A firm that rents out six-axis robot arms needs a precision gear reducer for one joint. Customers run the arms on palletising and machine tending, often with poor programs, hard stops and full loads. Between hires the firm overhauls the joints in its own workshop, with a press, pullers and a torque wrench.

The reducer carries the next link of the arm as well as turning it. The arm supplies the servomotor, brake and encoder. Cables pass outside the joint. The links close both end faces and hold the grease; the reducer must seal the running gap on the output side. It works in any attitude, in factory dust, and warms to 60 °C.

| Need | Target or limit |
|---|---|
| Yearly volume | 2,000 |
| Ratio | 81:1 |
| Output torque | 410 N m rated, 1,030 N m on starts and stops |
| Output speed | 15 rpm rated, 50 rpm at most |
| Load from the link | 1,180 N m tilting (3.9 kN across the axis, 300 mm out), with 3,900 N thrust |
| Motor available | 8 N m continuous, 20 N m peak |
| Lost motion | 1 arcmin at most |
| Bearing life at rated load and speed (ISO 281) | 6,000 h |
| Envelope over everything | 160 x 195 mm, 110 mm along the axis |
| Mass | 9.5 kg at most |
| Factory cost | €650 at most |

Fixed interfaces:

| Neighbour | Sizes |
|---|---|
| Fixed link, motor side | spigot Ø135 h7, 5 mm high; four Ø16 holes on Ø180, 37.5° from the long axis |
| Moving link | pilot Ø50 h7, 5 mm high; six M12 on Ø88 |
| Motor sleeve | external spline JIS D 2001, 20 x 14 x 1.25, with an M6 thread in its end |

**Design reasoning**

**What the joint has to carry**

At 15 rpm the motor turns at 1,215 rpm, and at 50 rpm it turns at 4,050. If I assume 80% efficiency, it must give 410/(81 × 0.8) = 6.3 N m rated and 15.9 N m at peak. The arm's motor has 8 and 20.

Two demands shape the layout. One arcmin of lost motion is 0.017 mm at a radius of 60 mm, so the last stage must share its load over many close contacts. The tilting load needs widely spaced bearings in a short unit.

**Why two stages, and why lobes**

Two planetary stages of 9:1 would be cheaper to cut. With a ring of 110 mm pitch diameter, though, the last planets sit at about 31 mm radius. A play of 0.04 mm at each mesh then frees the carrier by 0.04/31 rad, or 4.4 arcmin.

A single cycloidal stage would need some 80 pins. On a Ø120 circle their pitch is about 4.7 mm, which leaves about 0.7 mm between Ø4 pins. Its cranks would also turn at motor speed.

I therefore put a 2:1 spur stage first. An 18-tooth pinion drives three 36-tooth planets, each on a crankshaft. The cranks make two discs of 39 lobes orbit inside 40 pins, and the carrier that holds the cranks is the output. The ratio is 1 + (36/18) × 40 = 81. The cranks turn at only 600 rpm against the carrier at rated speed. Both tooth counts divide by three, so three identical planets mesh together.

**Pins, lobes and the sideways push**

The Ø135 spigot sets the diameters. Bearing cups of Ø125 leave it a 5 mm wall, and pins on Ø120 leave the cups a shoulder.

The throw is 1.1 mm, so the pins' push acts at a lever of 1.1 × 40 = 44 mm. At peak torque each disc feels 515/0.044 = 11.7 kN sideways. One disc would put twice that on the cranks in one direction. Two discs with opposed throws turn it into a couple.

The lobes stand a quarter pitch off the crank bores, so one disc turned over serves as the other. That saves a second part number.

Each flank has 0.002 mm of play. I don't ask tolerances alone to hold this across grooves, pins and lobes. Discs and grooves are gauged, and the pins are picked from grades 0.001 mm apart.

**Cranks squeezed between the customer's bolts**

The cranks stand 33.75 mm from the axis. Each runs in two tapered bearings, 12 x 28 x 15, and carries each disc on a caged roller set. A larger bearing would live longer, but the six M12 holes prevent it: between the circlip groove of a crank bore and the nearest thread there is 1.7 mm of steel.

All three cranks must stay in step, or the discs lock. A slot in each crank's spline is the datum for its throws and teeth. The planet's bore has one blocked space that enters this slot, so it goes on in one place only.

**Carrying the link without a separate slewing ring**

A crossed-roller ring beside the gears would add some 16 mm to a 100 mm unit and pass the 110 mm limit. I place two tapered rows around the carrier plates instead, back to back. Their lines of force meet the axis about 75 mm apart. Turned the other way, they would meet about 25 mm apart, and the 1,180 N m would load each row with over 40 kN. As arranged, the output row carries about 18 kN and the input row 14 kN.

The inner tracks are ground on the plates. Only about 3 to 7 mm of steel lies between the tracks and the crank bores with their recesses, so loose inner rings have no room. The plates are therefore forged in bearing steel 100Cr6, with hardened tracks, and ground as a bolted pair. Match marks bring them together the same way again.

**Holding the two plates together**

Bolts alone would rely on friction. Three at 30 kN hold about 3 × 30 × 0.12 = 10.8 kN, less than the 14 kN that the link puts across the input plate. Three sleeves with spigots in both plates carry the shear. A post and an M8 bolt through each sleeve clamp the plates on its shoulders.

The tilting load also tips the input plate with 13.9 kN × 38.7 mm = 538 N m, which adds 2 × 538/(3 × 0.04125) = 8.7 kN to one post. The push of the tapered bearings adds about 5 kN, by estimate. The 30 kN clamp exceeds their sum, 13.7 kN. But the link's push also bends the sleeves, and with peak torque added this lifts the edge of a shoulder, as the check below shows.

**A housing that one broach can finish**

A round flange outside the Ø180 bolt circle would be about 210 mm wide. It would break the width limit and add over a kilogram. The flange is a rectangle, 140 x 173 mm, with a shallow Ø142 bulge.

Aluminium would be lighter still, but over a 40 °C rise it grows 125 × 11.5e-6 × 40 = 0.058 mm more than the steel cups. Their interference is 0.04 mm, so they would come loose. Ductile iron keeps pace with steel, and at 2,000 a year it is sand cast.

Form-grinding 40 grooves one after another is hard to fit into €650. The bearing seats are cut wider than the groove floors, so one broach passes through and cuts all 40. The seats are then ground from the grooves.

**Shaft, seal and grease**

With the cables outside, the input shaft can be solid. Its pinion is Ø25.75 and passes through the output plate's Ø28 bore and the Ø29 hole of the disc behind it, so the shaft goes in and comes out with the gears in place. An open 6002 locates it at the output end, and a shielded 6804 steadies the spline.

At 50 rpm the Ø115 seal land moves at 0.3 m/s, which suits a plain nitrile lip seal. The main, crank and shaft bearings, roller sets, plain inner washers, circlips and seal are bought. There are no cables or hoses.

**Building it, and taking it apart**

1. Posts, sleeves, circlips and crank cups go into the output plate.
2. Planets, roller sets, discs and washers go onto the cranks. The pressed cones close this gear set.
3. The housing receives its output bearing and seal, then the output plate, then the gear set.
4. The greased pins are pushed in endways.
5. A ring ground to the gauged stack sets the main preload. The second bearing and the input plate follow, and the bolts are tightened to 15 N m and 45° on.
6. Crank cups, graded shims and circlips go in, and the input shaft with its bearings comes last.

For overhaul, three M8 holes draw off the input plate. The preload ring's bore leaves 1.6 mm of the cup's back free for a puller. Two M8 holes in the flange jack the housing off its link.

**Check against the brief**

| Target | Verdict |
|---|---|
| 81:1 | Met |
| 410 and 1,030 N m | To be tested. With peak torque and full tilting load together, one edge of a sleeve's shoulder lifts by an estimated 0.003 mm. This is open: the sleeves need wider shoulders, and the discs larger holes around them. The shoulders already reach the rims of the plates' inner faces, so the posts must also move inward. I must size all this before release |
| 15 and 50 rpm | To be tested, for heat |
| Tilting load and thrust | To be tested, with the same weak spot |
| Motor | 6.3 and 15.9 N m at the assumed efficiency; to be tested |
| Lost motion | To be tested. Lobes 0.004/44 rad, first stage 0.08/22.5/40 rad and splines 0.01/12.6/40 rad add up to 0.7 arcmin |
| 6,000 h | Missed. The twelve crank bearings together come to about 2,600 h, by estimate; the lives of the main and shaft bearings are still to be worked out |
| Envelope | Met: 142 x 173 x 100 mm, against 160 x 195 x 110 |
| Mass | Met: 8.6 kg, as the sum of the pieces, against 9.5 |
| Interfaces | Nominal sizes met: spigot Ø135 x 5, pilot Ø50 x 5, holes on Ø180 and Ø88, spline 20 x 14 x 1.25 with M6. The h7 fits aren't in the model and must go on the drawings; the crank bores cut three scallops from the pilot's rim |
| Any attitude, dust, 60 °C | To be tested; one seal, with a main lip and a dust lip, closes the output gap |
| Workshop overhaul | To be tested; it needs a stock of cranks and discs, and of graded roller sets, pins and shims |
| 2,000 a year, €650 | Not costed. The broached casting and the single disc pattern serve it, but pieces, bought bearings and assembly must be priced before release |

The short bearing life is the price of the six M12 holes. Before release, the firm must either let these holes move or accept new crank bearings, roller sets, cranks and discs every 2,600 h, as the rollers run directly on the cranks and in the discs. For 6,000 h the bearings and roller sets need (6,000/2,600)^0.3 = 1.29 times their load rating, and I must still work out whether the main tracks, the shaft bearings' seats and the discs' centre hole leave the room. The model still has the M12 holes in their present places, and the present crank bearings and roller sets.

design.py (build123d, millimetres) builds the pieces and their assembly, and ends with product, the parts list, where each made piece names the folder of its shop programs. Its other words: bodies: what moves as one, the first standing still; joins: how the copies of a body hold; joints: a tree, each at 0 in the pose drawn; flexible: thin and springy; loops: pins that close a linkage; couples: gears, screws, belts and cables; order: each copy with the way it comes from, and how far; show: about six seconds of the product at work; stands: false if it is held, hung or bolted down; mounted: what a wall, door or bench holds; part_of: the larger machine; yearly: how many are made in a year; spec: the ratings, loads, sizes and flows of such a product. Part 1 of 2:

FILE: design.py
"""Cycloidal robot joint reducer, 81:1, with a rectangular flange.

Pieces are built along Z: z = 0 is the middle of the planets, and +Z is the input side.
"""

from math import acos, cos, degrees, hypot, pi, radians, sin, sqrt, tan

from build123d import *


EDGE, SMALL_EDGE = 0.5, 0.3  # lead-in on bores, seats and shaft ends
DRAFT = 1
GAP, FILM = 0.01, 0.0005  # between a ball and its track, and between a preloaded tapered roller and its track
TIGHT = 0.012  # interference of a small bearing ring that a shoulder or circlip holds: m5 on shafts, M6 in bores
PITCH = {5: 0.8, 6: 1, 8: 1.25, 12: 1.75}
TAP_DRILL = {5: 4.2, 6: 5, 8: 6.8, 12: 10.2}
RELIEF_W, RELIEF_DEPTH, RELIEF_R = 1.5, 0.2, 0.5  # grinding relief at a loaded shoulder; its round root stays under the mating bore's chamfer
RUN_OUT = 4  # drilled beyond a blind thread

# Flange and housing; the spigot and the four bolts mate with the robot's link
FLANGE_W, FLANGE_H, FLANGE_CORNER, FLANGE_BULGE_D, FLANGE_EDGE = 140, 173, 10, 142, 0.8
FLANGE_BACK, FLANGE_FRONT = 16, 31
SPIGOT_D, SPIGOT_TOP = 135, 36
BODY_D, BODY_END, BODY_ROOT_R = 145, -37, 1.2
MOUNT_HOLE_D, MOUNT_PCD, MOUNT_ANGLE = 16, 180, 37.5
JACK_THREAD, JACK_PCD, JACK_ANGLE = 8, 165, 25
SEAL_D, SEAL_W = 128, 7
SEAL_GRIP, LIP_GRIP = 0.2, 0.5  # squeeze of the rubber a side, in the bore and on the land
DIMPLE_PAIRS, DIMPLE_PCD, DIMPLE_SPREAD, DIMPLE_W, DIMPLE_DEPTH = 16, 122.6, 3, 1.2, 0.4

# Lost motion in arcmin: lobes 0.31, first stage 0.31, planets' splines 0.07, rollers none; 0.7 in all

# Second stage: ring pins and cycloid discs
# Discs and grooves are gauged before assembly, and the pins are picked from grades 0.001 apart to give LOBE_PLAY
PINS, PIN_D, PIN_PCD, PIN_L, PIN_EDGE, PIN_LEAD = 40, 4, 120, 31.6, 0.3, 0.8
LAND_D, LAND_END, GROOVE_MOUTH_D, GROOVE_MOUTH_PCD = 121, 16, 4.9, 119.4
LOBES, THROW = PINS - 1, 1.1
LOBE_PLAY = 0.002  # a flank, as form-ground after hardening by a gear grinder outside the shop
LOBE_PHASE = 90 / LOBES  # a quarter pitch: one disc, turned over, serves as the other
DISC_W, DISC_PLAY = 11, 0.1
DISC_CENTRE_D, DISC_POST_HOLE_D, DISC_WINDOW_D = 29, 25, 8

# First stage: pinion and planets
MODULE, PINION_TEETH, PLANET_TEETH, SHIFT, BACKLASH = 1.25, 18, 36, 0.3, 0.04
PRESSURE_ANGLE = 20
CRANK_R = MODULE * (PINION_TEETH + PLANET_TEETH) / 2
PINION_D, PLANET_D = MODULE * (PINION_TEETH + 2 + 2 * SHIFT), MODULE * (PLANET_TEETH + 2 - 2 * SHIFT)
PINION_W, PLANET_W = 8, 6
RATIO = 1 + PLANET_TEETH / PINION_TEETH * PINS
RATED_TORQUE, PEAK_TORQUE, TILTING_MOMENT = 410, 1030, 1180
THRUST, TILTING_ARM = 3900, 300  # N, and mm from the middle of the main bearings

# Crankshafts
CRANK_END, CONE_BORE, CENTRE_HOLE_D, CENTRE_HOLE_ANGLE = 31, 12, 4, 60
JOURNAL_D = CONE_BORE + TIGHT
ECCENTRIC_D, ECCENTRIC_END, CRANK_ROOT_R = 20, 15.3, 0.5
COLLAR_D, CONE_SEAT = 16, 18  # the cone's shoulder
# The spline is a push fit, and ends short of the planet's faces
KEY_MODULE, KEY_TEETH, KEY_TIP_D, KEY_BORE_D, KEY_ROOT_D, KEY_PLAY, KEY_END = 0.7, 36, 26.6, 23.9, 27, 0.01, 2.5
# A slot in place of one tooth times throws, spline and planet: the planet has a blocked tooth there, and goes on in no other place
TIMING_W, TIMING_FLOOR, TIMING_ANGLE = 2.5, 10.8, 90
# The rollers are graded to their eccentric and bore, for no play
ROLLER_D, ROLLER_L, ROLLERS, ROLLER_CAGE_W, ROLLER_CAGE_T = 5, 9.5, 14, 11, 2.8
DISC_BORE_D = ECCENTRIC_D + 2 * ROLLER_D
# Each cage runs between two plain hardened washers: one lies on the planet, the other behind the cone, in a recess of the plate
INNER_WASHER_BORE, INNER_WASHER_D, INNER_WASHER_T = 20.1, 35, 1
WASHER_D, WASHER_BORE, WASHER_T, WASHER_RECESS_D, WASHER_RECESS_END = 30, 16.1, 2.6, 31, 18.4
DISC_IN = PLANET_W / 2 + INNER_WASHER_T + DISC_PLAY
CUP_D, CONE_FACE_D, CUP_FACE_D = 28, 17, 21.3
CRANK_BORE_D = CUP_D - TIGHT
CONE_W, CUP_W, CRANK_BEARING_W, CRANK_ROLLERS = 13, 13, 15, 17
CUP_ANGLE, CONE_ANGLE, CONE_ROLLER_START, CONE_ROLLER_END, CONE_RIB_D = 10, 7.4, 64.4, 74.4, 22
CRANK_APEX = -CUP_FACE_D / 2 / tan(radians(CUP_ANGLE))
CUP_FACE = CONE_SEAT + CRANK_BEARING_W
SHIM_D, SHIM_BORE, SHIM_T = 27.7, 22.5, 0.5  # graded from 0.3 to 0.7, to preload each crank

# Main bearings: tapered rollers, back to back, with their inner tracks on the plates
MAIN_D, MAIN_MOUTH_D, MAIN_ROLLERS = 125, 120.4, 48
MAIN_W, OUTER_ANGLE, INNER_ANGLE, MAIN_ROLLER_L, MAIN_ROLLER_END = 13, 12, 11, 10, 289
MAIN_APEX = MAIN_W - MAIN_MOUTH_D / 2 / tan(radians(OUTER_ANGLE))  # where all the cones meet the axis
RIB = round(MAIN_APEX + MAIN_ROLLER_END * cos(radians(INNER_ANGLE)) + 2 * GAP, 2)
# The ring is ground to the gauged stack, 2.3 to 2.9, to preload the pair; its bore leaves the cup's back free for a puller
PRELOAD_D, PRELOAD_BORE, PRELOAD_T = 124.6, 118, 2.6
MAIN_TIGHT = 0.04  # N7
INPUT_CUP, MAIN_SEAT_D = LAND_END + PRELOAD_T, MAIN_D - MAIN_TIGHT

# Carrier; the pilot and the six M12 mate with the robot's next link
PLATE_D, PLATE_IN = 115, DISC_IN + DISC_W + DISC_PLAY
INPUT_FACE, RIB_D, RIB_TOP = 41, 116, 38
OUTPUT_FACE, PILOT_D, PILOT_TOP, SCALLOP_D, FACE_EDGE = -38, 50, -43, 29.6, 1
SEAL_LEAD, SEAL_LEAD_L = 1, 1.8  # the plate enters the fitted seal from its air side, over this 30 degree lead-in (DIN 3760)
OUTPUT_THREAD, OUTPUT_PCD = 12, 88
PULLER_THREAD, PULLER_PCD, PULLER_ANGLE = 8, 85, -30
PULLER_DEPTH = 14
MATCH_R, MATCH_D = 22, 3  # the plates are ground as a bolted pair, and go together again with these marks face to face

# The sleeves are spigoted into both plates and carry the shear; each post and its bolt clamp the plates on a sleeve's shoulders with 30 kN
# The post ends inside the sleeve, so that the bolt's thread lies where a tilting moment hardly bends it
POST_PCD, POST_ANGLE, POST_RECESS_D, POST_END, POST_THREAD = 82.5, 60, 18, -37.8, 8
POST_D, POST_HOLE_D, POST_SEAT, POST_TOP, POST_THREAD_DEPTH, POST_ROOT_R = 12, 12.2, -32, 18, 15, 0.5
SLEEVE_D, SLEEVE_SEAT_D, SLEEVE_SPIGOT_L = 22, 17, 10
CARRIER_TIGHT = 0.01  # light, so that the tracks stay round and the three tapped holes draw the input plate off
POST_HEAD_D, SLEEVE_SPIGOT_D = POST_RECESS_D + CARRIER_TIGHT, SLEEVE_SEAT_D + CARRIER_TIGHT
SLEEVE_END = PLATE_IN + SLEEVE_SPIGOT_L
SLEEVE_SEAT_END = SLEEVE_END + EDGE
HEAD_D, HEAD_SEAT_D, SOCKET_AF = 27, 28, 6
HEAD_H, SOCKET_DEPTH, BOLT_L, BOLT_NECK, BOLT_ROOT_R = 5, 4, 30, 14, 2
HEAD_PAD_D, HEAD_PAD_H = 18, 0.3  # the head bears only here, so that its torque goes into clamping

# Input shaft; the motor's sleeve goes on an involute spline to JIS D 2001, 20 x 14 x 1.25 (20 degrees, shift 0.8, flank fit)
SHAFT_TIP, SHAFT_TAIL, TIP_THREAD, TAIL_THREAD = 57, -42, 6, 5
SPLINE_D, SPLINE_TEETH, SPLINE_MODULE, SPLINE_SHIFT, SPLINE_LEAD, TIP_D = 20, 14, 1.25, 0.8, 2.8, 16.8
SPLINE_TIP_D, SPLINE_ROOT_D = SPLINE_D - 0.2 * SPLINE_MODULE, SPLINE_D - 2.4 * SPLINE_MODULE
SPLINE_END, NECK_D, NECK_W = 45.5, 16.8, 3  # the hob runs out over a neck and the journal's lead-in, not in the teeth
SHANK_D, PINION_ROOT_R, TIP_HOLE_DEPTH, TAIL_HOLE_DEPTH = 18, 0.8, 12, 10
MARK_R, MARK_DEPTH = 5, 0.15  # three lines on the tail show the pinion teeth that meet the planets
BALL_BEARING_D, FRONT_BORE, TAIL_BORE = 32, 20, 15
FRONT_TIGHT, TAIL_TIGHT = 0.01, 0.006  # k5 and M6 at the front, j5 on the tail: the bearings' C3 clearance takes them up
FRONT_SEAT_D, FRONT_JOURNAL_D = BALL_BEARING_D - FRONT_TIGHT, FRONT_BORE + FRONT_TIGHT
REAR_SEAT_D, TAIL_D = BALL_BEARING_D - TIGHT, TAIL_BORE + TAIL_TIGHT
CENTRE_BORE_D = 28
FRONT_SEAT, FRONT_W, FRONT_BALL, FRONT_BALLS = 30, 7, 3.5, 13  # bearing 6804
REAR_SEAT, REAR_W, REAR_BALL, REAR_BALLS = -30, 9, 4.8, 9  # bearing 6002
JOURNAL_START, JOURNAL_END = FRONT_SEAT - EDGE, FRONT_SEAT + FRONT_W

# Circlips to DIN 472 and DIN 471: thickness, groove width, groove diameter
CLIP_T, CLIP_GROOVE_W, CRANK_GROOVE_D, CENTRE_GROOVE_D = 1.2, 1.3, 29.4, 33.7
TAIL_CLIP_T, TAIL_GROOVE_W, TAIL_GROOVE_D = 1, 1.1, 14.3
REAR_FACE = REAR_SEAT - REAR_W
OUTPUT_CLIP, INPUT_CLIP = -CUP_FACE, CUP_FACE + SHIM_T
# the grooves' inner walls: the cranks' preload presses each circlip against the outer one
OUTPUT_GROOVE, INPUT_GROOVE = OUTPUT_CLIP - CLIP_T + CLIP_GROOVE_W, INPUT_CLIP + CLIP_T - CLIP_GROOVE_W
CRANK_CLIP = dict(back=2.9, lug_r=12.2, lug_d=4.4, eye_d=2, gap=48)
CENTRE_CLIP = dict(back=3.2, lug_r=14.1, lug_d=4.4, eye_d=2, gap=54, square=True)
TAIL_CLIP = dict(back=2.2, lug_r=9, lug_d=3.5, eye_d=1.7, gap=44, square=True, on_shaft=True)

CARRIER_TURN = 100.5
CRANK_TURN = -LOBES * (CARRIER_TURN + LOBE_PHASE) % 360
PINION_TURN = CARRIER_TURN - 4.5 * 360 / PINION_TEETH + (CARRIER_TURN + 180 - CRANK_TURN) * PLANET_TEETH / PINION_TEETH
FRONT_CLIP_TURNS, REAR_CLIP_TURNS, CENTRE_CLIP_TURN, TAIL_CLIP_TURN = (-25, 10, -40), (90, 145, 70), 80, 165


def polar(r, angle):
    return r * cos(radians(angle)), r * sin(radians(angle))


def circle_of(pcd, count, start=0):
    return [polar(pcd / 2, start + 360 * k / count) for k in range(count)]


CRANKS = circle_of(2 * CRANK_R, 3)
POSTS = circle_of(POST_PCD, 3, POST_ANGLE)
OUTPUT_HOLES = circle_of(OUTPUT_PCD, 6, 30)
PULLER_HOLES = circle_of(PULLER_PCD, 3, PULLER_ANGLE)
PIN_PLACES = circle_of(PIN_PCD, PINS)
MOUNT_HOLES = circle_of(MOUNT_PCD, 2, 90 - MOUNT_ANGLE) + circle_of(MOUNT_PCD, 2, 90 + MOUNT_ANGLE)
JACK_HOLES = circle_of(JACK_PCD, 2, 90 + JACK_ANGLE)
GROOVE_MOUTHS = circle_of(GROOVE_MOUTH_PCD, PINS)
MATCH_MARK = polar(MATCH_R, POST_ANGLE)


def section(*points):
    """Half of a round piece's section, from (radius, z) corners."""
    with BuildSketch(Plane.XZ) as half:
        with BuildLine():
            Polyline(*points, close=True)
        make_face()
    return half.sketch


def ring_section(bore, d, z0, z1, edge):
    """The section of a ring with all four edges broken."""
    with BuildSketch(Plane.XZ) as half:
        with Locations(((bore + d) / 4, (z0 + z1) / 2)):
            Rectangle((d - bore) / 2, z1 - z0)
        chamfer(half.vertices(), edge)
    return half.sketch


def relief(d, shoulder, side):
    """The section of the groove in which a wheel runs out, on diameter d beside a shoulder; its root is filleted on the piece."""
    with BuildSketch(Plane.XZ) as half:
        with Locations((d / 2 - RELIEF_DEPTH, shoulder + side * RELIEF_W / 2)):
            Rectangle(2 * RELIEF_R, RELIEF_W, align=(Align.MIN, Align.CENTER))
        fillet(half.vertices().group_by(Axis.X)[0].sort_by(Axis.Y)[-1 if side > 0 else 0], RELIEF_R)
    return half.sketch


def tip_lead(d, z, side):
    """The section that chamfers the tips of teeth of diameter d at their end z, so that they slide into mesh."""
    return section((d / 2 - EDGE, z), (d / 2 + EDGE, z), (d / 2 + EDGE, z - side * 2 * EDGE))


def rims(part, z, *diameters):
    """The circular edges of these diameters at height z."""
    return [e for e in part.edges().filter_by(GeomType.CIRCLE) if abs(e.arc_center.Z - z) < 1e-3 and any(abs(2 * e.radius - d) < 1e-3 for d in diameters)]


def flank(module, teeth, shift, thinned, d0, d1, steps):
    """(radius, half the tooth's angle) along an involute flank, from diameter d0 to d1."""
    alpha = radians(PRESSURE_ANGLE)
    base = module * teeth / 2 * cos(alpha)
    half = (pi / 2 + 2 * shift * tan(alpha) - thinned / module) / teeth + tan(alpha) - alpha
    radii = [(d0 + (d1 - d0) * k / steps) / 2 for k in range(steps + 1)]
    rolls = [acos(min(1, base / r)) for r in radii]
    return [(r, degrees(half - tan(roll) + roll)) for r, roll in zip(radii, rolls)]


def root_d(module, teeth, shift):
    return module * (teeth - 2.5 + 2 * shift)


def tooth_places(teeth, without=None):
    """The angle of each tooth, from +X, less the one at the angle without."""
    return [360 * k / teeth for k in range(teeth) if 360 * k / teeth != without]


def toothed(module, teeth, shift, thinned, tip, z, root=None, without=None):
    """An involute outline at height z, with a tooth on +X."""
    root = root or root_d(module, teeth, shift)
    side, places = flank(module, teeth, shift, thinned, root, tip, 5), tooth_places(teeth, without)
    with BuildSketch(Plane.XY.offset(z)) as outline:
        with BuildLine():
            for at, following in zip(places, [*places[1:], 360]):
                rising = Spline(*[polar(r, at - a) for r, a in side])
                falling = Spline(*[polar(r, at + a) for r, a in reversed(side)])
                ThreePointArc(rising @ 1, polar(tip / 2, at), falling @ 0)
                ThreePointArc(falling @ 1, polar(root / 2, (at + following) / 2), polar(root / 2, following - side[0][1]))
        make_face()
    return outline.sketch


def lobe_point(lobe, offset=0):
    """A point of the disc's rim, or offset outside it: the pins' epitrochoid less their radius. Whole values of lobe are valleys."""
    t = 360 * lobe / LOBES
    (ax, ay), (bx, by) = polar(PIN_PCD / 2, t + LOBE_PHASE), polar(THROW, PINS * t + LOBE_PHASE)
    nx, ny = ax - PINS * bx, ay - PINS * by
    inward = (PIN_D / 2 + LOBE_PLAY - offset) / hypot(nx, ny)
    return ax - bx - inward * nx, ay - by - inward * ny


def lobe_steps(count):
    """Places along one lobe, closer together in the valleys, where the rim bends fastest."""
    return [k / count - 0.1 * sin(2 * pi * k / count) for k in range(count + 1)]


def lobed(z, offset=0):
    """The disc's outline at height z."""
    with BuildSketch(Plane.XY.offset(z)) as outline:
        with BuildLine():
            for lobe in range(LOBES):
                Spline(*[lobe_point(lobe + step, offset) for step in lobe_steps(32)])
        make_face()
    return outline.sketch


def track_r(z):
    """Radius of a main bearing's inner track, z from the back of its cup."""
    return (z - MAIN_APEX) * tan(radians(INNER_ANGLE))


def on_cone(apex, angle, along, across=0):
    """(radius, z) on the line that leaves the axis at apex under this angle."""
    s, c = sin(radians(angle)), cos(radians(angle))
    return along * s + across * c, apex + along * c - across * s


def flange_outline(z):
    with BuildSketch(Plane.XY.offset(z)) as outline:
        RectangleRounded(FLANGE_W, FLANGE_H, FLANGE_CORNER)
    return outline.sketch


def make_housing():
    seal_seat, thick = BODY_END + SEAL_W, FLANGE_FRONT - FLANGE_BACK
    with BuildPart() as housing:
        # flange, as cast at its rim
        extrude(flange_outline(FLANGE_FRONT), -thick, taper=DRAFT)
        chamfer(housing.edges().group_by(Axis.Z)[-1], FLANGE_EDGE)
        revolve(section((0, FLANGE_BACK), (FLANGE_BULGE_D / 2 - thick * tan(radians(DRAFT)), FLANGE_BACK), (FLANGE_BULGE_D / 2, FLANGE_FRONT - FLANGE_EDGE),
                        (FLANGE_BULGE_D / 2 - FLANGE_EDGE, FLANGE_FRONT), (0, FLANGE_FRONT)), Axis.Z)
        # turned body, with the two flats that the casting leaves on it
        with BuildPart() as body:
            with BuildSketch(Plane.XZ) as half:
                Polygon((0, BODY_END), (BODY_D / 2 - FLANGE_EDGE, BODY_END), (BODY_D / 2, BODY_END + FLANGE_EDGE), (BODY_D / 2, FLANGE_BACK),
                        (BODY_D / 2 + 2 * BODY_ROOT_R, FLANGE_BACK), (BODY_D / 2 + 2 * BODY_ROOT_R, FLANGE_BACK + 1), (0, FLANGE_BACK + 1), align=None)
                fillet([v for v in half.vertices() if (v.X, v.Y) == (BODY_D / 2, FLANGE_BACK)], BODY_ROOT_R)
            revolve(axis=Axis.Z)
            extrude(flange_outline(FLANGE_FRONT), BODY_END - FLANGE_FRONT - 1, taper=DRAFT, mode=Mode.INTERSECT)
        # spigot
        revolve(section((0, FLANGE_FRONT), (SPIGOT_D / 2, FLANGE_FRONT), (SPIGOT_D / 2, SPIGOT_TOP - FLANGE_EDGE), (SPIGOT_D / 2 - FLANGE_EDGE, SPIGOT_TOP), (0, SPIGOT_TOP)), Axis.Z)
        # seal seat, two bearing seats and the land between them
        revolve(section((0, BODY_END), (SEAL_D / 2, BODY_END), (SEAL_D / 2, seal_seat), (MAIN_SEAT_D / 2, seal_seat), (MAIN_SEAT_D / 2, -LAND_END), (LAND_D / 2, -LAND_END),
                        (LAND_D / 2, LAND_END), (MAIN_SEAT_D / 2, LAND_END), (MAIN_SEAT_D / 2, SPIGOT_TOP), (0, SPIGOT_TOP)), Axis.Z, mode=Mode.SUBTRACT)
        chamfer(rims(housing, BODY_END, SEAL_D) + rims(housing, seal_seat, MAIN_SEAT_D) + rims(housing, SPIGOT_TOP, MAIN_SEAT_D), EDGE)
        chamfer(rims(housing, LAND_END, LAND_D) + rims(housing, -LAND_END, LAND_D), SMALL_EDGE)
        with Locations(*PIN_PLACES):
            Cylinder(PIN_D / 2, 2 * LAND_END, mode=Mode.SUBTRACT)
        with Locations(*[(x, y, LAND_END) for x, y in GROOVE_MOUTHS]):
            Cone(0, GROOVE_MOUTH_D / 2, GROOVE_MOUTH_D / 2, align=(Align.CENTER, Align.CENTER, Align.MAX), mode=Mode.SUBTRACT)
        with Locations(Plane.XY.offset(FLANGE_FRONT)):
            with Locations(*MOUNT_HOLES):
                CounterSinkHole(MOUNT_HOLE_D / 2, MOUNT_HOLE_D / 2 + EDGE / 2, counter_sink_angle=90)
            with Locations(*JACK_HOLES):
                Hole(JACK_THREAD / 2)
    return housing.part


def inner_recesses(side):
    """What is cut into a plate's inner face: room for the thrust washers, the sleeves' seats and the match mark."""
    face = side * PLATE_IN
    washer = section((0, face), (WASHER_RECESS_D / 2, face), (WASHER_RECESS_D / 2, side * WASHER_RECESS_END), (CRANK_BORE_D / 2 + SMALL_EDGE, side * WASHER_RECESS_END),
                     (0, side * (WASHER_RECESS_END + CRANK_BORE_D / 2 + SMALL_EDGE)))
    seat = section((0, face), (SLEEVE_SEAT_D / 2 + SMALL_EDGE, face), (SLEEVE_SEAT_D / 2, face + side * SMALL_EDGE), (SLEEVE_SEAT_D / 2, side * SLEEVE_SEAT_END), (0, side * SLEEVE_SEAT_END))
    mark = section((0, face), (MATCH_D / 2, face), (0, face + side * MATCH_D / 2))
    with BuildPart() as recesses:
        for half, places in ((washer, CRANKS), (seat, POSTS), (mark, [MATCH_MARK])):
            recess = revolve(half, Axis.Z, mode=Mode.PRIVATE)
            with Locations(*places):
                add(recess)
    return recesses.part


def make_output_plate():
    rib, recesses = -LAND_END - RIB, inner_recesses(-1)
    with BuildPart() as plate:
        revolve(section((CENTRE_BORE_D / 2, -PLATE_IN), (track_r(PLATE_IN - LAND_END), -PLATE_IN), (track_r(RIB), rib), (PLATE_D / 2 - SEAL_LEAD, rib), (PLATE_D / 2, rib - SEAL_LEAD_L),
                        (PLATE_D / 2, OUTPUT_FACE), (PILOT_D / 2, OUTPUT_FACE), (PILOT_D / 2, PILOT_TOP), (REAR_SEAT_D / 2, PILOT_TOP), (REAR_SEAT_D / 2, REAR_SEAT),
                        (CENTRE_BORE_D / 2, REAR_SEAT)), Axis.Z)
        chamfer(rims(plate, OUTPUT_FACE, PLATE_D) + rims(plate, PILOT_TOP, REAR_SEAT_D), FACE_EDGE)
        chamfer(rims(plate, PILOT_TOP, PILOT_D) + rims(plate, -PLATE_IN, CENTRE_BORE_D, 2 * track_r(PLATE_IN - LAND_END)), EDGE)
        with Locations((0, 0, REAR_FACE - CLIP_GROOVE_W / 2)):
            Cylinder(CENTRE_GROOVE_D / 2, CLIP_GROOVE_W, mode=Mode.SUBTRACT)
        with Locations(Plane.XY.offset(OUTPUT_FACE)):
            # crank bores, and the scallops that they take out of the pilot's rim
            with Locations(*CRANKS):
                Hole(CRANK_BORE_D / 2)
                Cylinder(SCALLOP_D / 2, OUTPUT_FACE - PILOT_TOP, align=(Align.CENTER, Align.CENTER, Align.MAX), mode=Mode.SUBTRACT)
            with Locations(*OUTPUT_HOLES):
                Hole(OUTPUT_THREAD / 2)
        with Locations(*[Location((x, y, OUTPUT_FACE), (180, 0, 0)) for x, y in POSTS]):
            CounterBoreHole(POST_HOLE_D / 2, POST_RECESS_D / 2, POST_SEAT - OUTPUT_FACE)
        with Locations(*[(x, y, OUTPUT_GROOVE - CLIP_GROOVE_W / 2) for x, y in CRANKS]):
            Cylinder(CRANK_GROOVE_D / 2, CLIP_GROOVE_W, mode=Mode.SUBTRACT)
        chamfer(rims(plate, OUTPUT_FACE, CRANK_BORE_D) + rims(plate, POST_SEAT, POST_HOLE_D), EDGE)
        chamfer(rims(plate, OUTPUT_FACE, POST_RECESS_D, OUTPUT_THREAD), SMALL_EDGE)
        add(recesses, mode=Mode.SUBTRACT)
    return plate.part


def make_input_plate():
    rib, recesses = INPUT_CUP + RIB, inner_recesses(1)
    with BuildPart() as plate:
        revolve(section((CENTRE_BORE_D / 2, PLATE_IN), (track_r(PLATE_IN - INPUT_CUP), PLATE_IN), (track_r(RIB), rib), (RIB_D / 2, rib), (RIB_D / 2, RIB_TOP - EDGE),
                        (PLATE_D / 2, RIB_TOP), (PLATE_D / 2, INPUT_FACE), (FRONT_SEAT_D / 2, INPUT_FACE), (FRONT_SEAT_D / 2, FRONT_SEAT), (CENTRE_BORE_D / 2, FRONT_SEAT)), Axis.Z)
        chamfer(rims(plate, INPUT_FACE, PLATE_D, FRONT_SEAT_D) + rims(plate, PLATE_IN, CENTRE_BORE_D, 2 * track_r(PLATE_IN - INPUT_CUP)), EDGE)
        with Locations(Plane.XY.offset(INPUT_FACE)):
            with Locations(*CRANKS):
                CounterSinkHole(CRANK_BORE_D / 2, CRANK_BORE_D / 2 + EDGE, counter_sink_angle=90)
            with Locations(*POSTS):
                CounterBoreHole(POST_HOLE_D / 2, HEAD_SEAT_D / 2, HEAD_H)
            with Locations(*PULLER_HOLES):
                Hole(PULLER_THREAD / 2, PULLER_DEPTH)
                Hole(TAP_DRILL[PULLER_THREAD] / 2, PULLER_DEPTH + RUN_OUT)
        with Locations(*[(x, y, INPUT_GROOVE + CLIP_GROOVE_W / 2) for x, y in CRANKS]):
            Cylinder(CRANK_GROOVE_D / 2, CLIP_GROOVE_W, mode=Mode.SUBTRACT)
        chamfer(rims(plate, INPUT_FACE, HEAD_SEAT_D, PULLER_THREAD), SMALL_EDGE)
        add(recesses, mode=Mode.SUBTRACT)
    return plate.part


def make_carrier_post():
    with BuildPart() as post:
        revolve(section((0, POST_END), (POST_HEAD_D / 2, POST_END), (POST_HEAD_D / 2, POST_SEAT), (POST_D / 2, POST_SEAT), (POST_D / 2, POST_TOP), (0, POST_TOP)), Axis.Z)
        fillet(rims(post, POST_SEAT, POST_D), POST_ROOT_R)
        # one thread for the bolt, and one in the head to draw the post out
        with Locations((0, 0, POST_TOP), Location((0, 0, POST_END), (180, 0, 0))):
            Hole(POST_THREAD / 2, POST_THREAD_DEPTH)
            Hole(TAP_DRILL[POST_THREAD] / 2, POST_THREAD_DEPTH + RUN_OUT)
        chamfer(rims(post, POST_END, POST_THREAD) + rims(post, POST_TOP, POST_D, POST_THREAD), EDGE)
        chamfer(rims(post, POST_END, POST_HEAD_D) + rims(post, POST_SEAT, POST_HEAD_D), SMALL_EDGE)
    return post.part


def make_post_sleeve():
    with BuildPart() as sleeve:
        Cylinder(SLEEVE_D / 2, 2 * PLATE_IN)
        Cylinder(SLEEVE_SPIGOT_D / 2, 2 * SLEEVE_END)
        Hole(POST_HOLE_D / 2)
        for side in (1, -1):
            chamfer(rims(sleeve, side * SLEEVE_END, SLEEVE_SPIGOT_D), EDGE)
            chamfer(rims(sleeve, side * SLEEVE_END, POST_HOLE_D) + rims(sleeve, side * PLATE_IN, SLEEVE_D), SMALL_EDGE)
            revolve(relief(SLEEVE_SPIGOT_D, side * PLATE_IN, side), Axis.Z, mode=Mode.SUBTRACT)
            fillet(rims(sleeve, side * PLATE_IN, SLEEVE_SPIGOT_D - 2 * RELIEF_DEPTH), RELIEF_R)
    return sleeve.part


def make_carrier_bolt():
    with BuildPart() as bolt:
        revolve(section((0, -BOLT_L), (POST_THREAD / 2, -BOLT_L), (POST_THREAD / 2, 0), (HEAD_PAD_D / 2, 0), (HEAD_PAD_D / 2 + HEAD_PAD_H, HEAD_PAD_H), (HEAD_D / 2, HEAD_PAD_H),
                        (HEAD_D / 2, HEAD_H), (0, HEAD_H)), Axis.Z)
        fillet(rims(bolt, 0, POST_THREAD), BOLT_ROOT_R)
        chamfer(rims(bolt, HEAD_H, HEAD_D) + rims(bolt, HEAD_PAD_H, HEAD_D), EDGE)
        chamfer(rims(bolt, -BOLT_L, POST_THREAD), 2 * EDGE)
        with BuildSketch(Plane.XY.offset(HEAD_H)):
            RegularPolygon(SOCKET_AF / 2, 6, major_radius=False)
        extrude(amount=-SOCKET_DEPTH, mode=Mode.SUBTRACT)
    return bolt.part


def make_cycloid_disc():
    face = DISC_W / 2
    with BuildPart() as disc:
        # lobes, chamfered on both sides to lead the pins in
        loft([lobed(-face, -SMALL_EDGE), lobed(SMALL_EDGE - face), lobed(face - SMALL_EDGE), lobed(face, -SMALL_EDGE)], ruled=True)
        Hole(DISC_CENTRE_D / 2)
        with Locations(*CRANKS):
            Hole(DISC_BORE_D / 2)
        with Locations(*POSTS):
            Hole(DISC_POST_HOLE_D / 2)
        # grease windows, in line with the output bolts
        with Locations(*OUTPUT_HOLES):
            Hole(DISC_WINDOW_D / 2)
        for z in (face, -face):
            chamfer(rims(disc, z, DISC_BORE_D), SMALL_EDGE)
            chamfer(rims(disc, z, DISC_POST_HOLE_D), EDGE)
    return disc.part


def make_ring_pin():
    r, end = PIN_D / 2, PIN_L / 2
    with BuildPart() as pin:
        revolve(section((0, -end), (r - PIN_EDGE, -end), (r, PIN_LEAD - end), (r, end - PIN_LEAD), (r - PIN_EDGE, end), (0, end)), Axis.Z)
    return pin.part


def make_crankshaft():
    with BuildPart() as crank:
        Cylinder(JOURNAL_D / 2, 2 * CRANK_END)
        Cylinder(COLLAR_D / 2, 2 * CONE_SEAT)
        for side in (1, -1):
            with Locations((side * THROW, 0, side * (KEY_END + ECCENTRIC_END) / 2)):
                Cylinder(ECCENTRIC_D / 2, ECCENTRIC_END - KEY_END)
            chamfer(rims(crank, side * CRANK_END, JOURNAL_D), EDGE)
            chamfer(rims(crank, side * ECCENTRIC_END, ECCENTRIC_D) + rims(crank, side * CONE_SEAT, COLLAR_D), SMALL_EDGE)
            fillet(rims(crank, side * ECCENTRIC_END, COLLAR_D), CRANK_ROOT_R)
            revolve(relief(JOURNAL_D, side * CONE_SEAT, side), Axis.Z, mode=Mode.SUBTRACT)
            fillet(rims(crank, side * CONE_SEAT, JOURNAL_D - 2 * RELIEF_DEPTH), RELIEF_R)
            deep = CENTRE_HOLE_D / 2 / tan(radians(CENTRE_HOLE_ANGLE / 2))
            revolve(section((0, side * CRANK_END), (CENTRE_HOLE_D / 2, side * CRANK_END), (0, side * (CRANK_END - deep))), Axis.Z, mode=Mode.SUBTRACT)
        extrude(toothed(KEY_MODULE, KEY_TEETH, 0, KEY_PLAY, KEY_TIP_D, -KEY_END), 2 * KEY_END)
        for side in (1, -1):
            revolve(tip_lead(KEY_TIP_D, side * KEY_END, side), Axis.Z, mode=Mode.SUBTRACT)
            fillet(rims(crank, side * KEY_END, ECCENTRIC_D), CRANK_ROOT_R)
        with PolarLocations(TIMING_FLOOR, 1, TIMING_ANGLE):
            Box(KEY_TIP_D / 2, TIMING_W, PLANET_W, align=(Align.MIN, Align.CENTER, Align.CENTER), mode=Mode.SUBTRACT)
    return crank.part


def make_planet_gear():
    with BuildPart() as planet:
        extrude(toothed(MODULE, PLANET_TEETH, -SHIFT, BACKLASH, PLANET_D, -PLANET_W / 2), PLANET_W)
        for side in (1, -1):
            revolve(tip_lead(PLANET_D, side * PLANET_W / 2, side), Axis.Z, mode=Mode.SUBTRACT)
        extrude(toothed(KEY_MODULE, KEY_TEETH, 0, 0, KEY_ROOT_D, -PLANET_W / 2, KEY_BORE_D, TIMING_ANGLE), PLANET_W, mode=Mode.SUBTRACT)
    return planet.part


def make_input_shaft():
    groove = REAR_FACE - TAIL_GROOVE_W
    with BuildPart() as shaft:
        # tail with its circlip groove, shank, the front bearing's journal with its lead-in, and the neck
        revolve(section((0, SHAFT_TAIL), (TAIL_D / 2, SHAFT_TAIL), (TAIL_D / 2, groove), (TAIL_GROOVE_D / 2, groove), (TAIL_GROOVE_D / 2, REAR_FACE), (TAIL_D / 2, REAR_FACE),
                        (TAIL_D / 2, REAR_SEAT), (SHANK_D / 2, REAR_SEAT), (SHANK_D / 2, JOURNAL_START), (FRONT_JOURNAL_D / 2, JOURNAL_START), (FRONT_JOURNAL_D / 2, JOURNAL_END),
                        (NECK_D / 2, SPLINE_END - NECK_W), (NECK_D / 2, SPLINE_END), (0, SPLINE_END)), Axis.Z)
        # spline, with a gap on +X, and its lead-in
        extrude(toothed(SPLINE_MODULE, SPLINE_TEETH, SPLINE_SHIFT, BACKLASH, SPLINE_TIP_D, SPLINE_END, SPLINE_ROOT_D).rotate(Axis.Z, 180 / SPLINE_TEETH), SHAFT_TIP - SPLINE_END)
        revolve(section((TIP_D / 2, SHAFT_TIP), (SPLINE_TIP_D - TIP_D / 2, SHAFT_TIP), (SPLINE_TIP_D - TIP_D / 2, SHAFT_TIP - 2 * SPLINE_LEAD)), Axis.Z, mode=Mode.SUBTRACT)
        extrude(toothed(MODULE, PINION_TEETH, SHIFT, BACKLASH, PINION_D, -PINION_W / 2), PINION_W)
        for side in (1, -1):
            revolve(tip_lead(PINION_D, side * PINION_W / 2, side), Axis.Z, mode=Mode.SUBTRACT)
            fillet(rims(shaft, side * PINION_W / 2, SHANK_D), PINION_ROOT_R)
        with Locations((0, 0, SHAFT_TIP)):
            CounterSinkHole(TIP_THREAD / 2, TIP_THREAD / 2 + EDGE, TIP_HOLE_DEPTH, CENTRE_HOLE_ANGLE)
            Hole(TAP_DRILL[TIP_THREAD] / 2, TIP_HOLE_DEPTH + RUN_OUT)
        with Locations(Location((0, 0, SHAFT_TAIL), (180, 0, 0))):
            CounterSinkHole(TAIL_THREAD / 2, TAIL_THREAD / 2 + EDGE, TAIL_HOLE_DEPTH, CENTRE_HOLE_ANGLE)
            Hole(TAP_DRILL[TAIL_THREAD] / 2, TAIL_HOLE_DEPTH + RUN_OUT)
        chamfer(rims(shaft, SHAFT_TAIL, TAIL_D), EDGE)
        with Locations((0, 0, SHAFT_TAIL)):
            with PolarLocations(MARK_R, 3):
                Box(TAIL_D / 2, sqrt(2) * MARK_DEPTH, sqrt(2) * MARK_DEPTH, (45, 0, 0), (Align.MIN, Align.CENTER, Align.CENTER), Mode.SUBTRACT)
    return shaft.part


def flat_ring(bore, d, thickness):
    with BuildPart() as ring:
        with BuildSketch():
            Circle(d / 2)
            Circle(bore / 2, mode=Mode.SUBTRACT)
        extrude(amount=thickness)
    return ring.part


def make_thrust_washer():
    with BuildPart() as washer:
        add(flat_ring(WASHER_BORE, WASHER_D, WASHER_T))
        chamfer(rims(washer, 0, WASHER_BORE) + rims(washer, WASHER_T, WASHER_BORE), CRANK_ROOT_R)
    return washer.part


def make_crank_shim():
    return flat_ring(SHIM_BORE, SHIM_D, SHIM_T)


def make_preload_ring():
    return flat_ring(PRELOAD_BORE, PRELOAD_D, PRELOAD_T)


# Bought parts


def make_inner_washer():
    return flat_ring(INNER_WASHER_BORE, INNER_WASHER_D, INNER_WASHER_T)


def make_main_cup():
    back = -MAIN_APEX * tan(radians(OUTER_ANGLE))
    with BuildPart() as cup:
        revolve(section((back, 0), (MAIN_D / 2, 0), (MAIN_D / 2, MAIN_W), (MAIN_MOUTH_D / 2, MAIN_W)), Axis.Z)
        chamfer(rims(cup, 0, MAIN_D) + rims(cup, MAIN_W, MAIN_D), EDGE)
    return cup.part


def tapered_roller(apex, outer, inner, start, end):
    """A roller between two cones that meet the axis at apex; its large end is crowned to run on a flat rib."""
    lean, taper = (outer + inner) / 2, tan(radians(outer - inner) / 2)
    small, large = start * taper - FILM, end * taper - FILM
    crown = large / 2 * tan(radians(lean))
    with BuildPart() as roller:
        revolve(section(*[on_cone(apex, lean, *p) for p in ((start, 0), (start, small), (end, large), (end + crown, large / 2), (end + crown, 0))]),
                Axis((0, 0, apex), (sin(radians(lean)), 0, cos(radians(lean)))))
    return roller.part


def make_main_rollers():
    lean, start = (OUTER_ANGLE + INNER_ANGLE) / 2, MAIN_ROLLER_END - MAIN_ROLLER_L
    roller = tapered_roller(MAIN_APEX, OUTER_ANGLE, INNER_ANGLE, start, MAIN_ROLLER_END)
    with BuildPart() as row:
        revolve(section(*[on_cone(MAIN_APEX, lean, *p) for p in ((start - 1.5, 0.6), (start - 1.5, 1.2), (MAIN_ROLLER_END + 0.5, 1.2), (MAIN_ROLLER_END + 0.5, 0.6))]), Axis.Z)
        with PolarLocations(0, MAIN_ROLLERS):
            add(roller)
    return row.part


def make_crank_cup():
    """z = 0 is the cup's outer face."""
    with BuildPart() as cup:
        revolve(section((CUP_FACE_D / 2, 0), (CUP_D / 2, 0), (CUP_D / 2, CUP_W), ((CUP_W - CRANK_APEX) * tan(radians(CUP_ANGLE)), CUP_W)), Axis.Z)
        chamfer(rims(cup, 0, CUP_D) + rims(cup, CUP_W, CUP_D), SMALL_EDGE)
    return cup.part


def make_crank_cone():
    """Inner ring, rollers and cage; z = 0 is the cup's outer face."""
    inner, start, end = CONE_ANGLE, CONE_ROLLER_START, CONE_ROLLER_END
    face, lean = CRANK_BEARING_W - CONE_W, (CUP_ANGLE + inner) / 2
    small, large = on_cone(CRANK_APEX, inner, start, 0.1), on_cone(CRANK_APEX, inner, end - 0.1, 0.1)
    roller = tapered_roller(CRANK_APEX, CUP_ANGLE, inner, start, end)
    with BuildPart() as cone:
        revolve(section((CONE_BORE / 2, face), (CONE_FACE_D / 2, face), (CONE_FACE_D / 2, face + 0.8), small, large, (CONE_RIB_D / 2, large[1] + 0.3), (CONE_RIB_D / 2, CRANK_BEARING_W),
                        (CONE_BORE / 2, CRANK_BEARING_W)), Axis.Z)
        chamfer(rims(cone, face, CONE_BORE, CONE_FACE_D) + rims(cone, CRANK_BEARING_W, CONE_BORE), SMALL_EDGE)
        cage = ((start - 0.9, -0.7), (start - 0.9, 0.9), (end - 0.5, 0.9), (end - 0.5, 0.4), (start - 0.4, 0.4), (start - 0.4, -0.7))
        revolve(section(*[on_cone(CRANK_APEX, lean, *p) for p in cage]), Axis.Z)
        with PolarLocations(0, CRANK_ROLLERS):
            add(roller)
    return cone.part


def make_eccentric_rollers():
    pitch = ECCENTRIC_D + ROLLER_D
    with BuildPart() as cage:
        revolve(ring_section(pitch - ROLLER_CAGE_T, pitch + ROLLER_CAGE_T, -ROLLER_CAGE_W / 2, ROLLER_CAGE_W / 2, 0.2), Axis.Z)
        with PolarLocations(pitch / 2, ROLLERS):
            Cylinder(ROLLER_D / 2, ROLLER_L)
    return cage.part


def ball_inner(bore, width, ball):
    pitch = (bore + BALL_BEARING_D) / 2
    with BuildPart() as ring:
        revolve(ring_section(bore, pitch - 0.6 * ball, 0, width, 0.3), Axis.Z)
        with Locations((0, 0, width / 2)):
            Torus(pitch / 2, ball / 2 + GAP, mode=Mode.SUBTRACT)
    return ring.part


def ball_outer(bore, width, ball, balls):
    """Outer ring, with the balls and their crown cage."""
    pitch = (bore + BALL_BEARING_D) / 2
    with BuildPart() as ring:
        revolve(ring_section(pitch + 0.6 * ball, BALL_BEARING_D, 0, width, 0.3), Axis.Z)
        with Locations((0, 0, width / 2)):
            with PolarLocations(pitch / 2, balls, 180 / balls):
                Sphere(ball / 2, rotation=(90, 0, 0))
        with Locations((0, 0, (width + 1.1 * ball) / 2)):
            Torus(pitch / 2, 0.22 * ball)
    return ring.part


def make_front_inner_ring():
    return ball_inner(FRONT_BORE, FRONT_W, FRONT_BALL)


def make_front_outer_ring():
    """The shield on its outer side has a raised bead next to the inner ring."""
    pitch, top = (FRONT_BORE + BALL_BEARING_D) / 4, FRONT_W - 0.1
    lip, rim = pitch - 0.3 * FRONT_BALL + 0.4, pitch + 0.3 * FRONT_BALL + 0.1
    with BuildPart() as ring:
        add(ball_outer(FRONT_BORE, FRONT_W, FRONT_BALL, FRONT_BALLS))
        revolve(section((lip, top - 0.6), (rim, top - 0.6), (rim, top - 0.3), (pitch + 0.5, top - 0.3), (pitch + 0.2, top), (lip, top)), Axis.Z)
    return ring.part


def make_rear_inner_ring():
    return ball_inner(TAIL_BORE, REAR_W, REAR_BALL)


def make_rear_outer_ring():
    return ball_outer(TAIL_BORE, REAR_W, REAR_BALL, REAR_BALLS)


def circlip(groove_d, thickness, back, lug_r, lug_d, eye_d, gap, square=False, on_shaft=False):
    """A circlip as it sits in its groove, open toward +X; it tapers from the width at its back toward the lugs."""
    taper, width = (-0.4, -back) if on_shaft else (0.4, back)
    free_d = groove_d - 2 * (width - taper)
    with BuildPart() as clip:
        with BuildSketch():
            with Locations((min(taper, 0), 0)):
                Circle(max(groove_d, free_d) / 2)
            with Locations((max(taper, 0), 0)):
                Circle(min(groove_d, free_d) / 2, mode=Mode.SUBTRACT)
            Polygon((0, 0), polar(groove_d, -gap / 2), polar(groove_d, gap / 2), align=None, mode=Mode.SUBTRACT)
            with PolarLocations(lug_r, 2, -gap / 2, 2 * gap):
                if square:
                    RectangleRounded(lug_d, lug_d, lug_d / 8)
                else:
                    Circle(lug_d / 2)
                Circle(eye_d / 2, mode=Mode.SUBTRACT)
        extrude(amount=thickness)
    return clip.part


def make_crank_circlip():
    return circlip(CRANK_GROOVE_D, CLIP_T, **CRANK_CLIP)


def make_centre_circlip():
    return circlip(CENTRE_GROOVE_D, CLIP_T, **CENTRE_CLIP)


def make_shaft_circlip():
    return circlip(TAIL_GROOVE_D, TAIL_CLIP_T, **TAIL_CLIP)


def make_lip_seal():
    """z = 0 is the outer face: dust lip, and the main lip with its garter spring."""
    r, shaft = SEAL_D / 2 + SEAL_GRIP, PLATE_D / 2
    with BuildPart() as seal:
        revolve(section((r - 0.6, 0), (r, 0.6), (r, SEAL_W - 0.6), (r - 0.4, SEAL_W), (r - 1.3, SEAL_W), (r - 1.3, 1.8), (shaft + 2.4, 1.8), (shaft + 2, 3.4), (shaft + 2.9, 4), (shaft + 2.9, 5.2),
                        (shaft + 1, 5.8), (shaft - LIP_GRIP, 4.6), (shaft + 0.9, 2.8), (shaft + 0.9, 1.6), (shaft, 0.7), (shaft, 0.2), (shaft + 0.9, 0.3), (shaft + 1.3, 0.8), (shaft + 1.8, 0)), Axis.Z)
        for start in (0, DIMPLE_SPREAD):
            with PolarLocations(DIMPLE_PCD / 2, DIMPLE_PAIRS, start):
                Box(DIMPLE_W, DIMPLE_W, 2 * DIMPLE_DEPTH, mode=Mode.SUBTRACT)
    return seal.part


def at(z=0, xy=(0, 0), turn=0, flipped=False):
    """A place in the product, which stands on its flange's short edge with the input toward -Y."""
    return Location((0, 0, FLANGE_H / 2), (90, 0, 0)) * Pos(*xy, z - FLANGE_FRONT) * Rot(0, 0, turn) * Rot(180 * flipped, 0, 0)


def point(z=0, xy=(0, 0)):
    return [round(v, 4) for v in at(z, xy).position]


def thrown(xy, side):
    """The middle of the eccentric on that side of the crank at xy."""
    x, y = polar(side * THROW, CRANK_TURN)
    return xy[0] + x, xy[1] + y


def copies(name, *numbers):
    return [f"{name}-{n}" for n in numbers]

CRANK_AT = circle_of(2 * CRANK_R, 3, CARRIER_TURN)
POST_AT = circle_of(POST_PCD, 3, CARRIER_TURN + POST_ANGLE)
DISC_Z = DISC_IN + DISC_W / 2
SIDES = (1, -1)  # input side, output side

if __name__ == "__main__":
    housing, output_plate, input_plate = make_housing(), make_output_plate(), make_input_plate()
    post, sleeve, bolt, disc, pin = make_carrier_post(), make_post_sleeve(), make_carrier_bolt(), make_cycloid_disc(), make_ring_pin()
    crank, planet, shaft = make_crankshaft(), make_planet_gear(), make_input_shaft()
    washer, inner_washer, shim, rollers = make_thrust_washer(), make_inner_washer(), make_crank_shim(), make_eccentric_rollers()
    main_cup, main_rollers, cup, cone, clip = make_main_cup(), make_main_rollers(), make_crank_cup(), make_crank_cone(), make_crank_circlip()
    assembly = Compound(children=[
        at() * housing,  # Housing-1
        *[at(0, xy) * pin for xy in PIN_PLACES],  # Ring pin
        at(LAND_END) * make_preload_ring(),  # Preload ring-1
        at(INPUT_CUP) * main_cup,  # Main cup-1
        at(-LAND_END, flipped=True) * main_cup,  # Main cup-2
        at(INPUT_CUP) * main_rollers,  # Main rollers-1
        at(-LAND_END, flipped=True) * main_rollers,  # Main rollers-2
        at(BODY_END) * make_lip_seal(),  # Lip seal-1
        at(turn=CARRIER_TURN) * output_plate,  # Output plate-1
        at(turn=CARRIER_TURN) * input_plate,  # Input plate-1
        *[at(0, xy) * post for xy in POST_AT],  # Carrier post
        *[at(0, xy) * sleeve for xy in POST_AT],  # Post sleeve
        *[at(INPUT_FACE - HEAD_H, xy) * bolt for xy in POST_AT],  # Carrier bolt
        *[at(side * DISC_Z, thrown((0, 0), side), CARRIER_TURN, side < 0) * disc for side in SIDES],  # Cycloid disc
        *[at(0, xy, CRANK_TURN) * crank for xy in CRANK_AT],  # Crankshaft
        *[at(0, xy, CRANK_TURN) * planet for xy in CRANK_AT],  # Planet gear
        *[at(side * PLANET_W / 2, thrown(xy, side), flipped=side < 0) * inner_washer for side in SIDES for xy in CRANK_AT],  # Inner washer
        *[at(side * DISC_Z, thrown(xy, side)) * rollers for side in SIDES for xy in CRANK_AT],  # Eccentric rollers
        *[at(side * ECCENTRIC_END, xy, flipped=side < 0) * washer for side in SIDES for xy in CRANK_AT],  # Thrust washer
        *[at(side * CUP_FACE, xy, flipped=side > 0) * cone for side in SIDES for xy in CRANK_AT],  # Crank cone
        *[at(side * CUP_FACE, xy, flipped=side > 0) * cup for side in SIDES for xy in CRANK_AT],  # Crank cup
        *[at(CUP_FACE, xy) * shim for xy in CRANK_AT],  # Crank shim
        *[at(INPUT_CLIP, xy, turn) * clip for xy, turn in zip(CRANK_AT, FRONT_CLIP_TURNS)],  # Crank circlip
        *[at(OUTPUT_CLIP, xy, turn, True) * clip for xy, turn in zip(CRANK_AT, REAR_CLIP_TURNS)],  # Crank circlip
        at(turn=PINION_TURN) * shaft,  # Input shaft-1
        at(FRONT_SEAT) * make_front_inner_ring(),  # Front inner ring-1
        at(FRONT_SEAT) * make_front_outer_ring(),  # Front outer ring-1
        at(REAR_SEAT, flipped=True) * make_rear_inner_ring(),  # Rear inner ring-1
        at(REAR_SEAT, flipped=True) * make_rear_outer_ring(),  # Rear outer ring-1
        at(REAR_FACE, turn=CENTRE_CLIP_TURN, flipped=True) * make_centre_circlip(),  # Centre circlip-1
        at(REAR_FACE, turn=TAIL_CLIP_TURN, flipped=True) * make_shaft_circlip(),  # Shaft circlip-1
    ])

FRONT, REAR = [0, -1, 0], [0, 1, 0]
THREE, SIX = (1, 2, 3), range(1, 7)
MESHED_PIN = round(CRANK_TURN / 360 * PINS) + 1  # the pin that lies deepest in the first disc
# The tapered bearings, the roller sets and the seal are made to order; ball bearings, inner washers and circlips are stock sizes
MAIN_BEARING = "tapered roller bearing without inner ring, 125 x 13"
CRANK_BEARING = "tapered roller bearing 12 x 28 x 15"
FRONT_BEARING, REAR_BEARING = "ball bearing 6804 Z C3, 20 x 32 x 7", "open ball bearing 6002 C3, 15 x 32 x 9"


def thread(d, z0, z1, male=False):
    return {"male": male, "d": d, "pitch": PITCH[d], "from": [0, 0, z0], "to": [0, 0, z1]}


def put(names, side, travel):
    return {"put": names, "from": side, "travel": travel}


product = {
    "name": "Cycloidal joint reducer 81:1",
    "yearly": 2000,
    "pieces": {
        "Housing": {"folder": "housing", "material": "ductile iron", "finish": "steel"},  # bare iron, oiled
        "Output plate": {"folder": "output_plate", "material": "bearing steel 100Cr6", "finish": "steel"},
        "Input plate": {"folder": "input_plate", "material": "bearing steel 100Cr6", "finish": "steel"},
        "Carrier post": {"folder": "carrier_post", "material": "alloy steel 42CrMo4", "finish": "steel", "threads": [thread(POST_THREAD, POST_TOP, POST_TOP - POST_THREAD_DEPTH)]},
        "Post sleeve": {"folder": "post_sleeve", "material": "alloy steel 42CrMo4", "finish": "steel"},
        "Carrier bolt": {"folder": "carrier_bolt", "material": "alloy steel 42CrMo4", "finish": "blackened steel", "threads": [thread(POST_THREAD, -BOLT_NECK, -BOLT_L, True)]},
        "Cycloid disc": {"folder": "cycloid_disc", "material": "bearing steel 100Cr6", "finish": "steel"},
        "Ring pin": {"folder": "ring_pin", "material": "bearing steel 100Cr6", "finish": "steel"},
        "Crankshaft": {"folder": "crankshaft", "material": "case-hardening steel 16MnCr5", "finish": "steel"},
        "Planet gear": {"folder": "planet_gear", "material": "case-hardening steel 16MnCr5", "finish": "steel"},
        "Input shaft": {"folder": "input_shaft", "material": "case-hardening steel 16MnCr5", "finish": "steel"},
        "Thrust washer": {"folder": "thrust_washer", "material": "steel C45", "finish": "steel"},
        "Crank shim": {"folder": "crank_shim", "material": "spring steel", "finish": "steel"},
        "Preload ring": {"folder": "preload_ring", "material": "steel C45", "finish": "steel"},
        "Main cup": {"bought": MAIN_BEARING, "material": "bearing steel 100Cr6", "finish": "steel"},
        "Main rollers": {"bought": MAIN_BEARING, "material": "bearing steel 100Cr6", "finish": "blackened steel"},
        "Crank cup": {"bought": CRANK_BEARING, "material": "bearing steel 100Cr6", "finish": "steel"},
        "Crank cone": {"bought": CRANK_BEARING, "material": "bearing steel 100Cr6", "finish": "steel"},
        "Eccentric rollers": {"bought": "roller and cage bearing K 20 x 30 x 11", "material": "bearing steel 100Cr6", "finish": "steel"},
        "Inner washer": {"bought": "hardened thrust washer AS 2035, 20 x 35 x 1", "material": "bearing steel 100Cr6", "finish": "steel"},
        "Front inner ring": {"bought": FRONT_BEARING, "material": "bearing steel 100Cr6", "finish": "steel"},
        "Front outer ring": {"bought": FRONT_BEARING, "material": "bearing steel 100Cr6", "finish": "blackened steel"},
        "Rear inner ring": {"bought": REAR_BEARING, "material": "bearing steel 100Cr6", "finish": "steel"},
        "Rear outer ring": {"bought": REAR_BEARING, "material": "bearing steel 100Cr6", "finish": "steel"},
        "Crank circlip": {"bought": "circlip DIN 472 28 x 1.2", "material": "spring steel", "finish": "steel", "flexible": True},
        "Centre circlip": {"bought": "circlip DIN 472 32 x 1.2", "material": "spring steel", "finish": "steel", "flexible": True},
        "Shaft circlip": {"bought": "circlip DIN 471 15 x 1", "material": "spring steel", "finish": "steel", "flexible": True},
        "Lip seal": {"bought": "rotary shaft seal 115 x 128 x 7 NBR", "material": "rubber NBR", "finish": "black rubber", "grams": 30},  # rubber on a steel case, with a garter spring
    },
    "bodies": {
        "housing": ["Housing-1"],
        "carrier": ["Output plate-1", "Input plate-1", *copies("Carrier post", *THREE), *copies("Post sleeve", *THREE), *copies("Carrier bolt", *THREE), *copies("Main rollers", 1, 2),
                    *copies("Crank cup", *SIX), *copies("Crank shim", *THREE), *copies("Crank circlip", *SIX), "Front outer ring-1", "Rear outer ring-1", "Centre circlip-1"],
        "input shaft": ["Input shaft-1", "Front inner ring-1", "Rear inner ring-1", "Shaft circlip-1"],
        **{f"crank {n}": [f"Crankshaft-{n}", f"Planet gear-{n}", *copies("Crank cone", n, n + 3), *copies("Thrust washer", n, n + 3), *copies("Inner washer", n, n + 3),
                          *copies("Eccentric rollers", n, n + 3)] for n in THREE},
        "disc 1": ["Cycloid disc-1"],
        "disc 2": ["Cycloid disc-2"],
    },
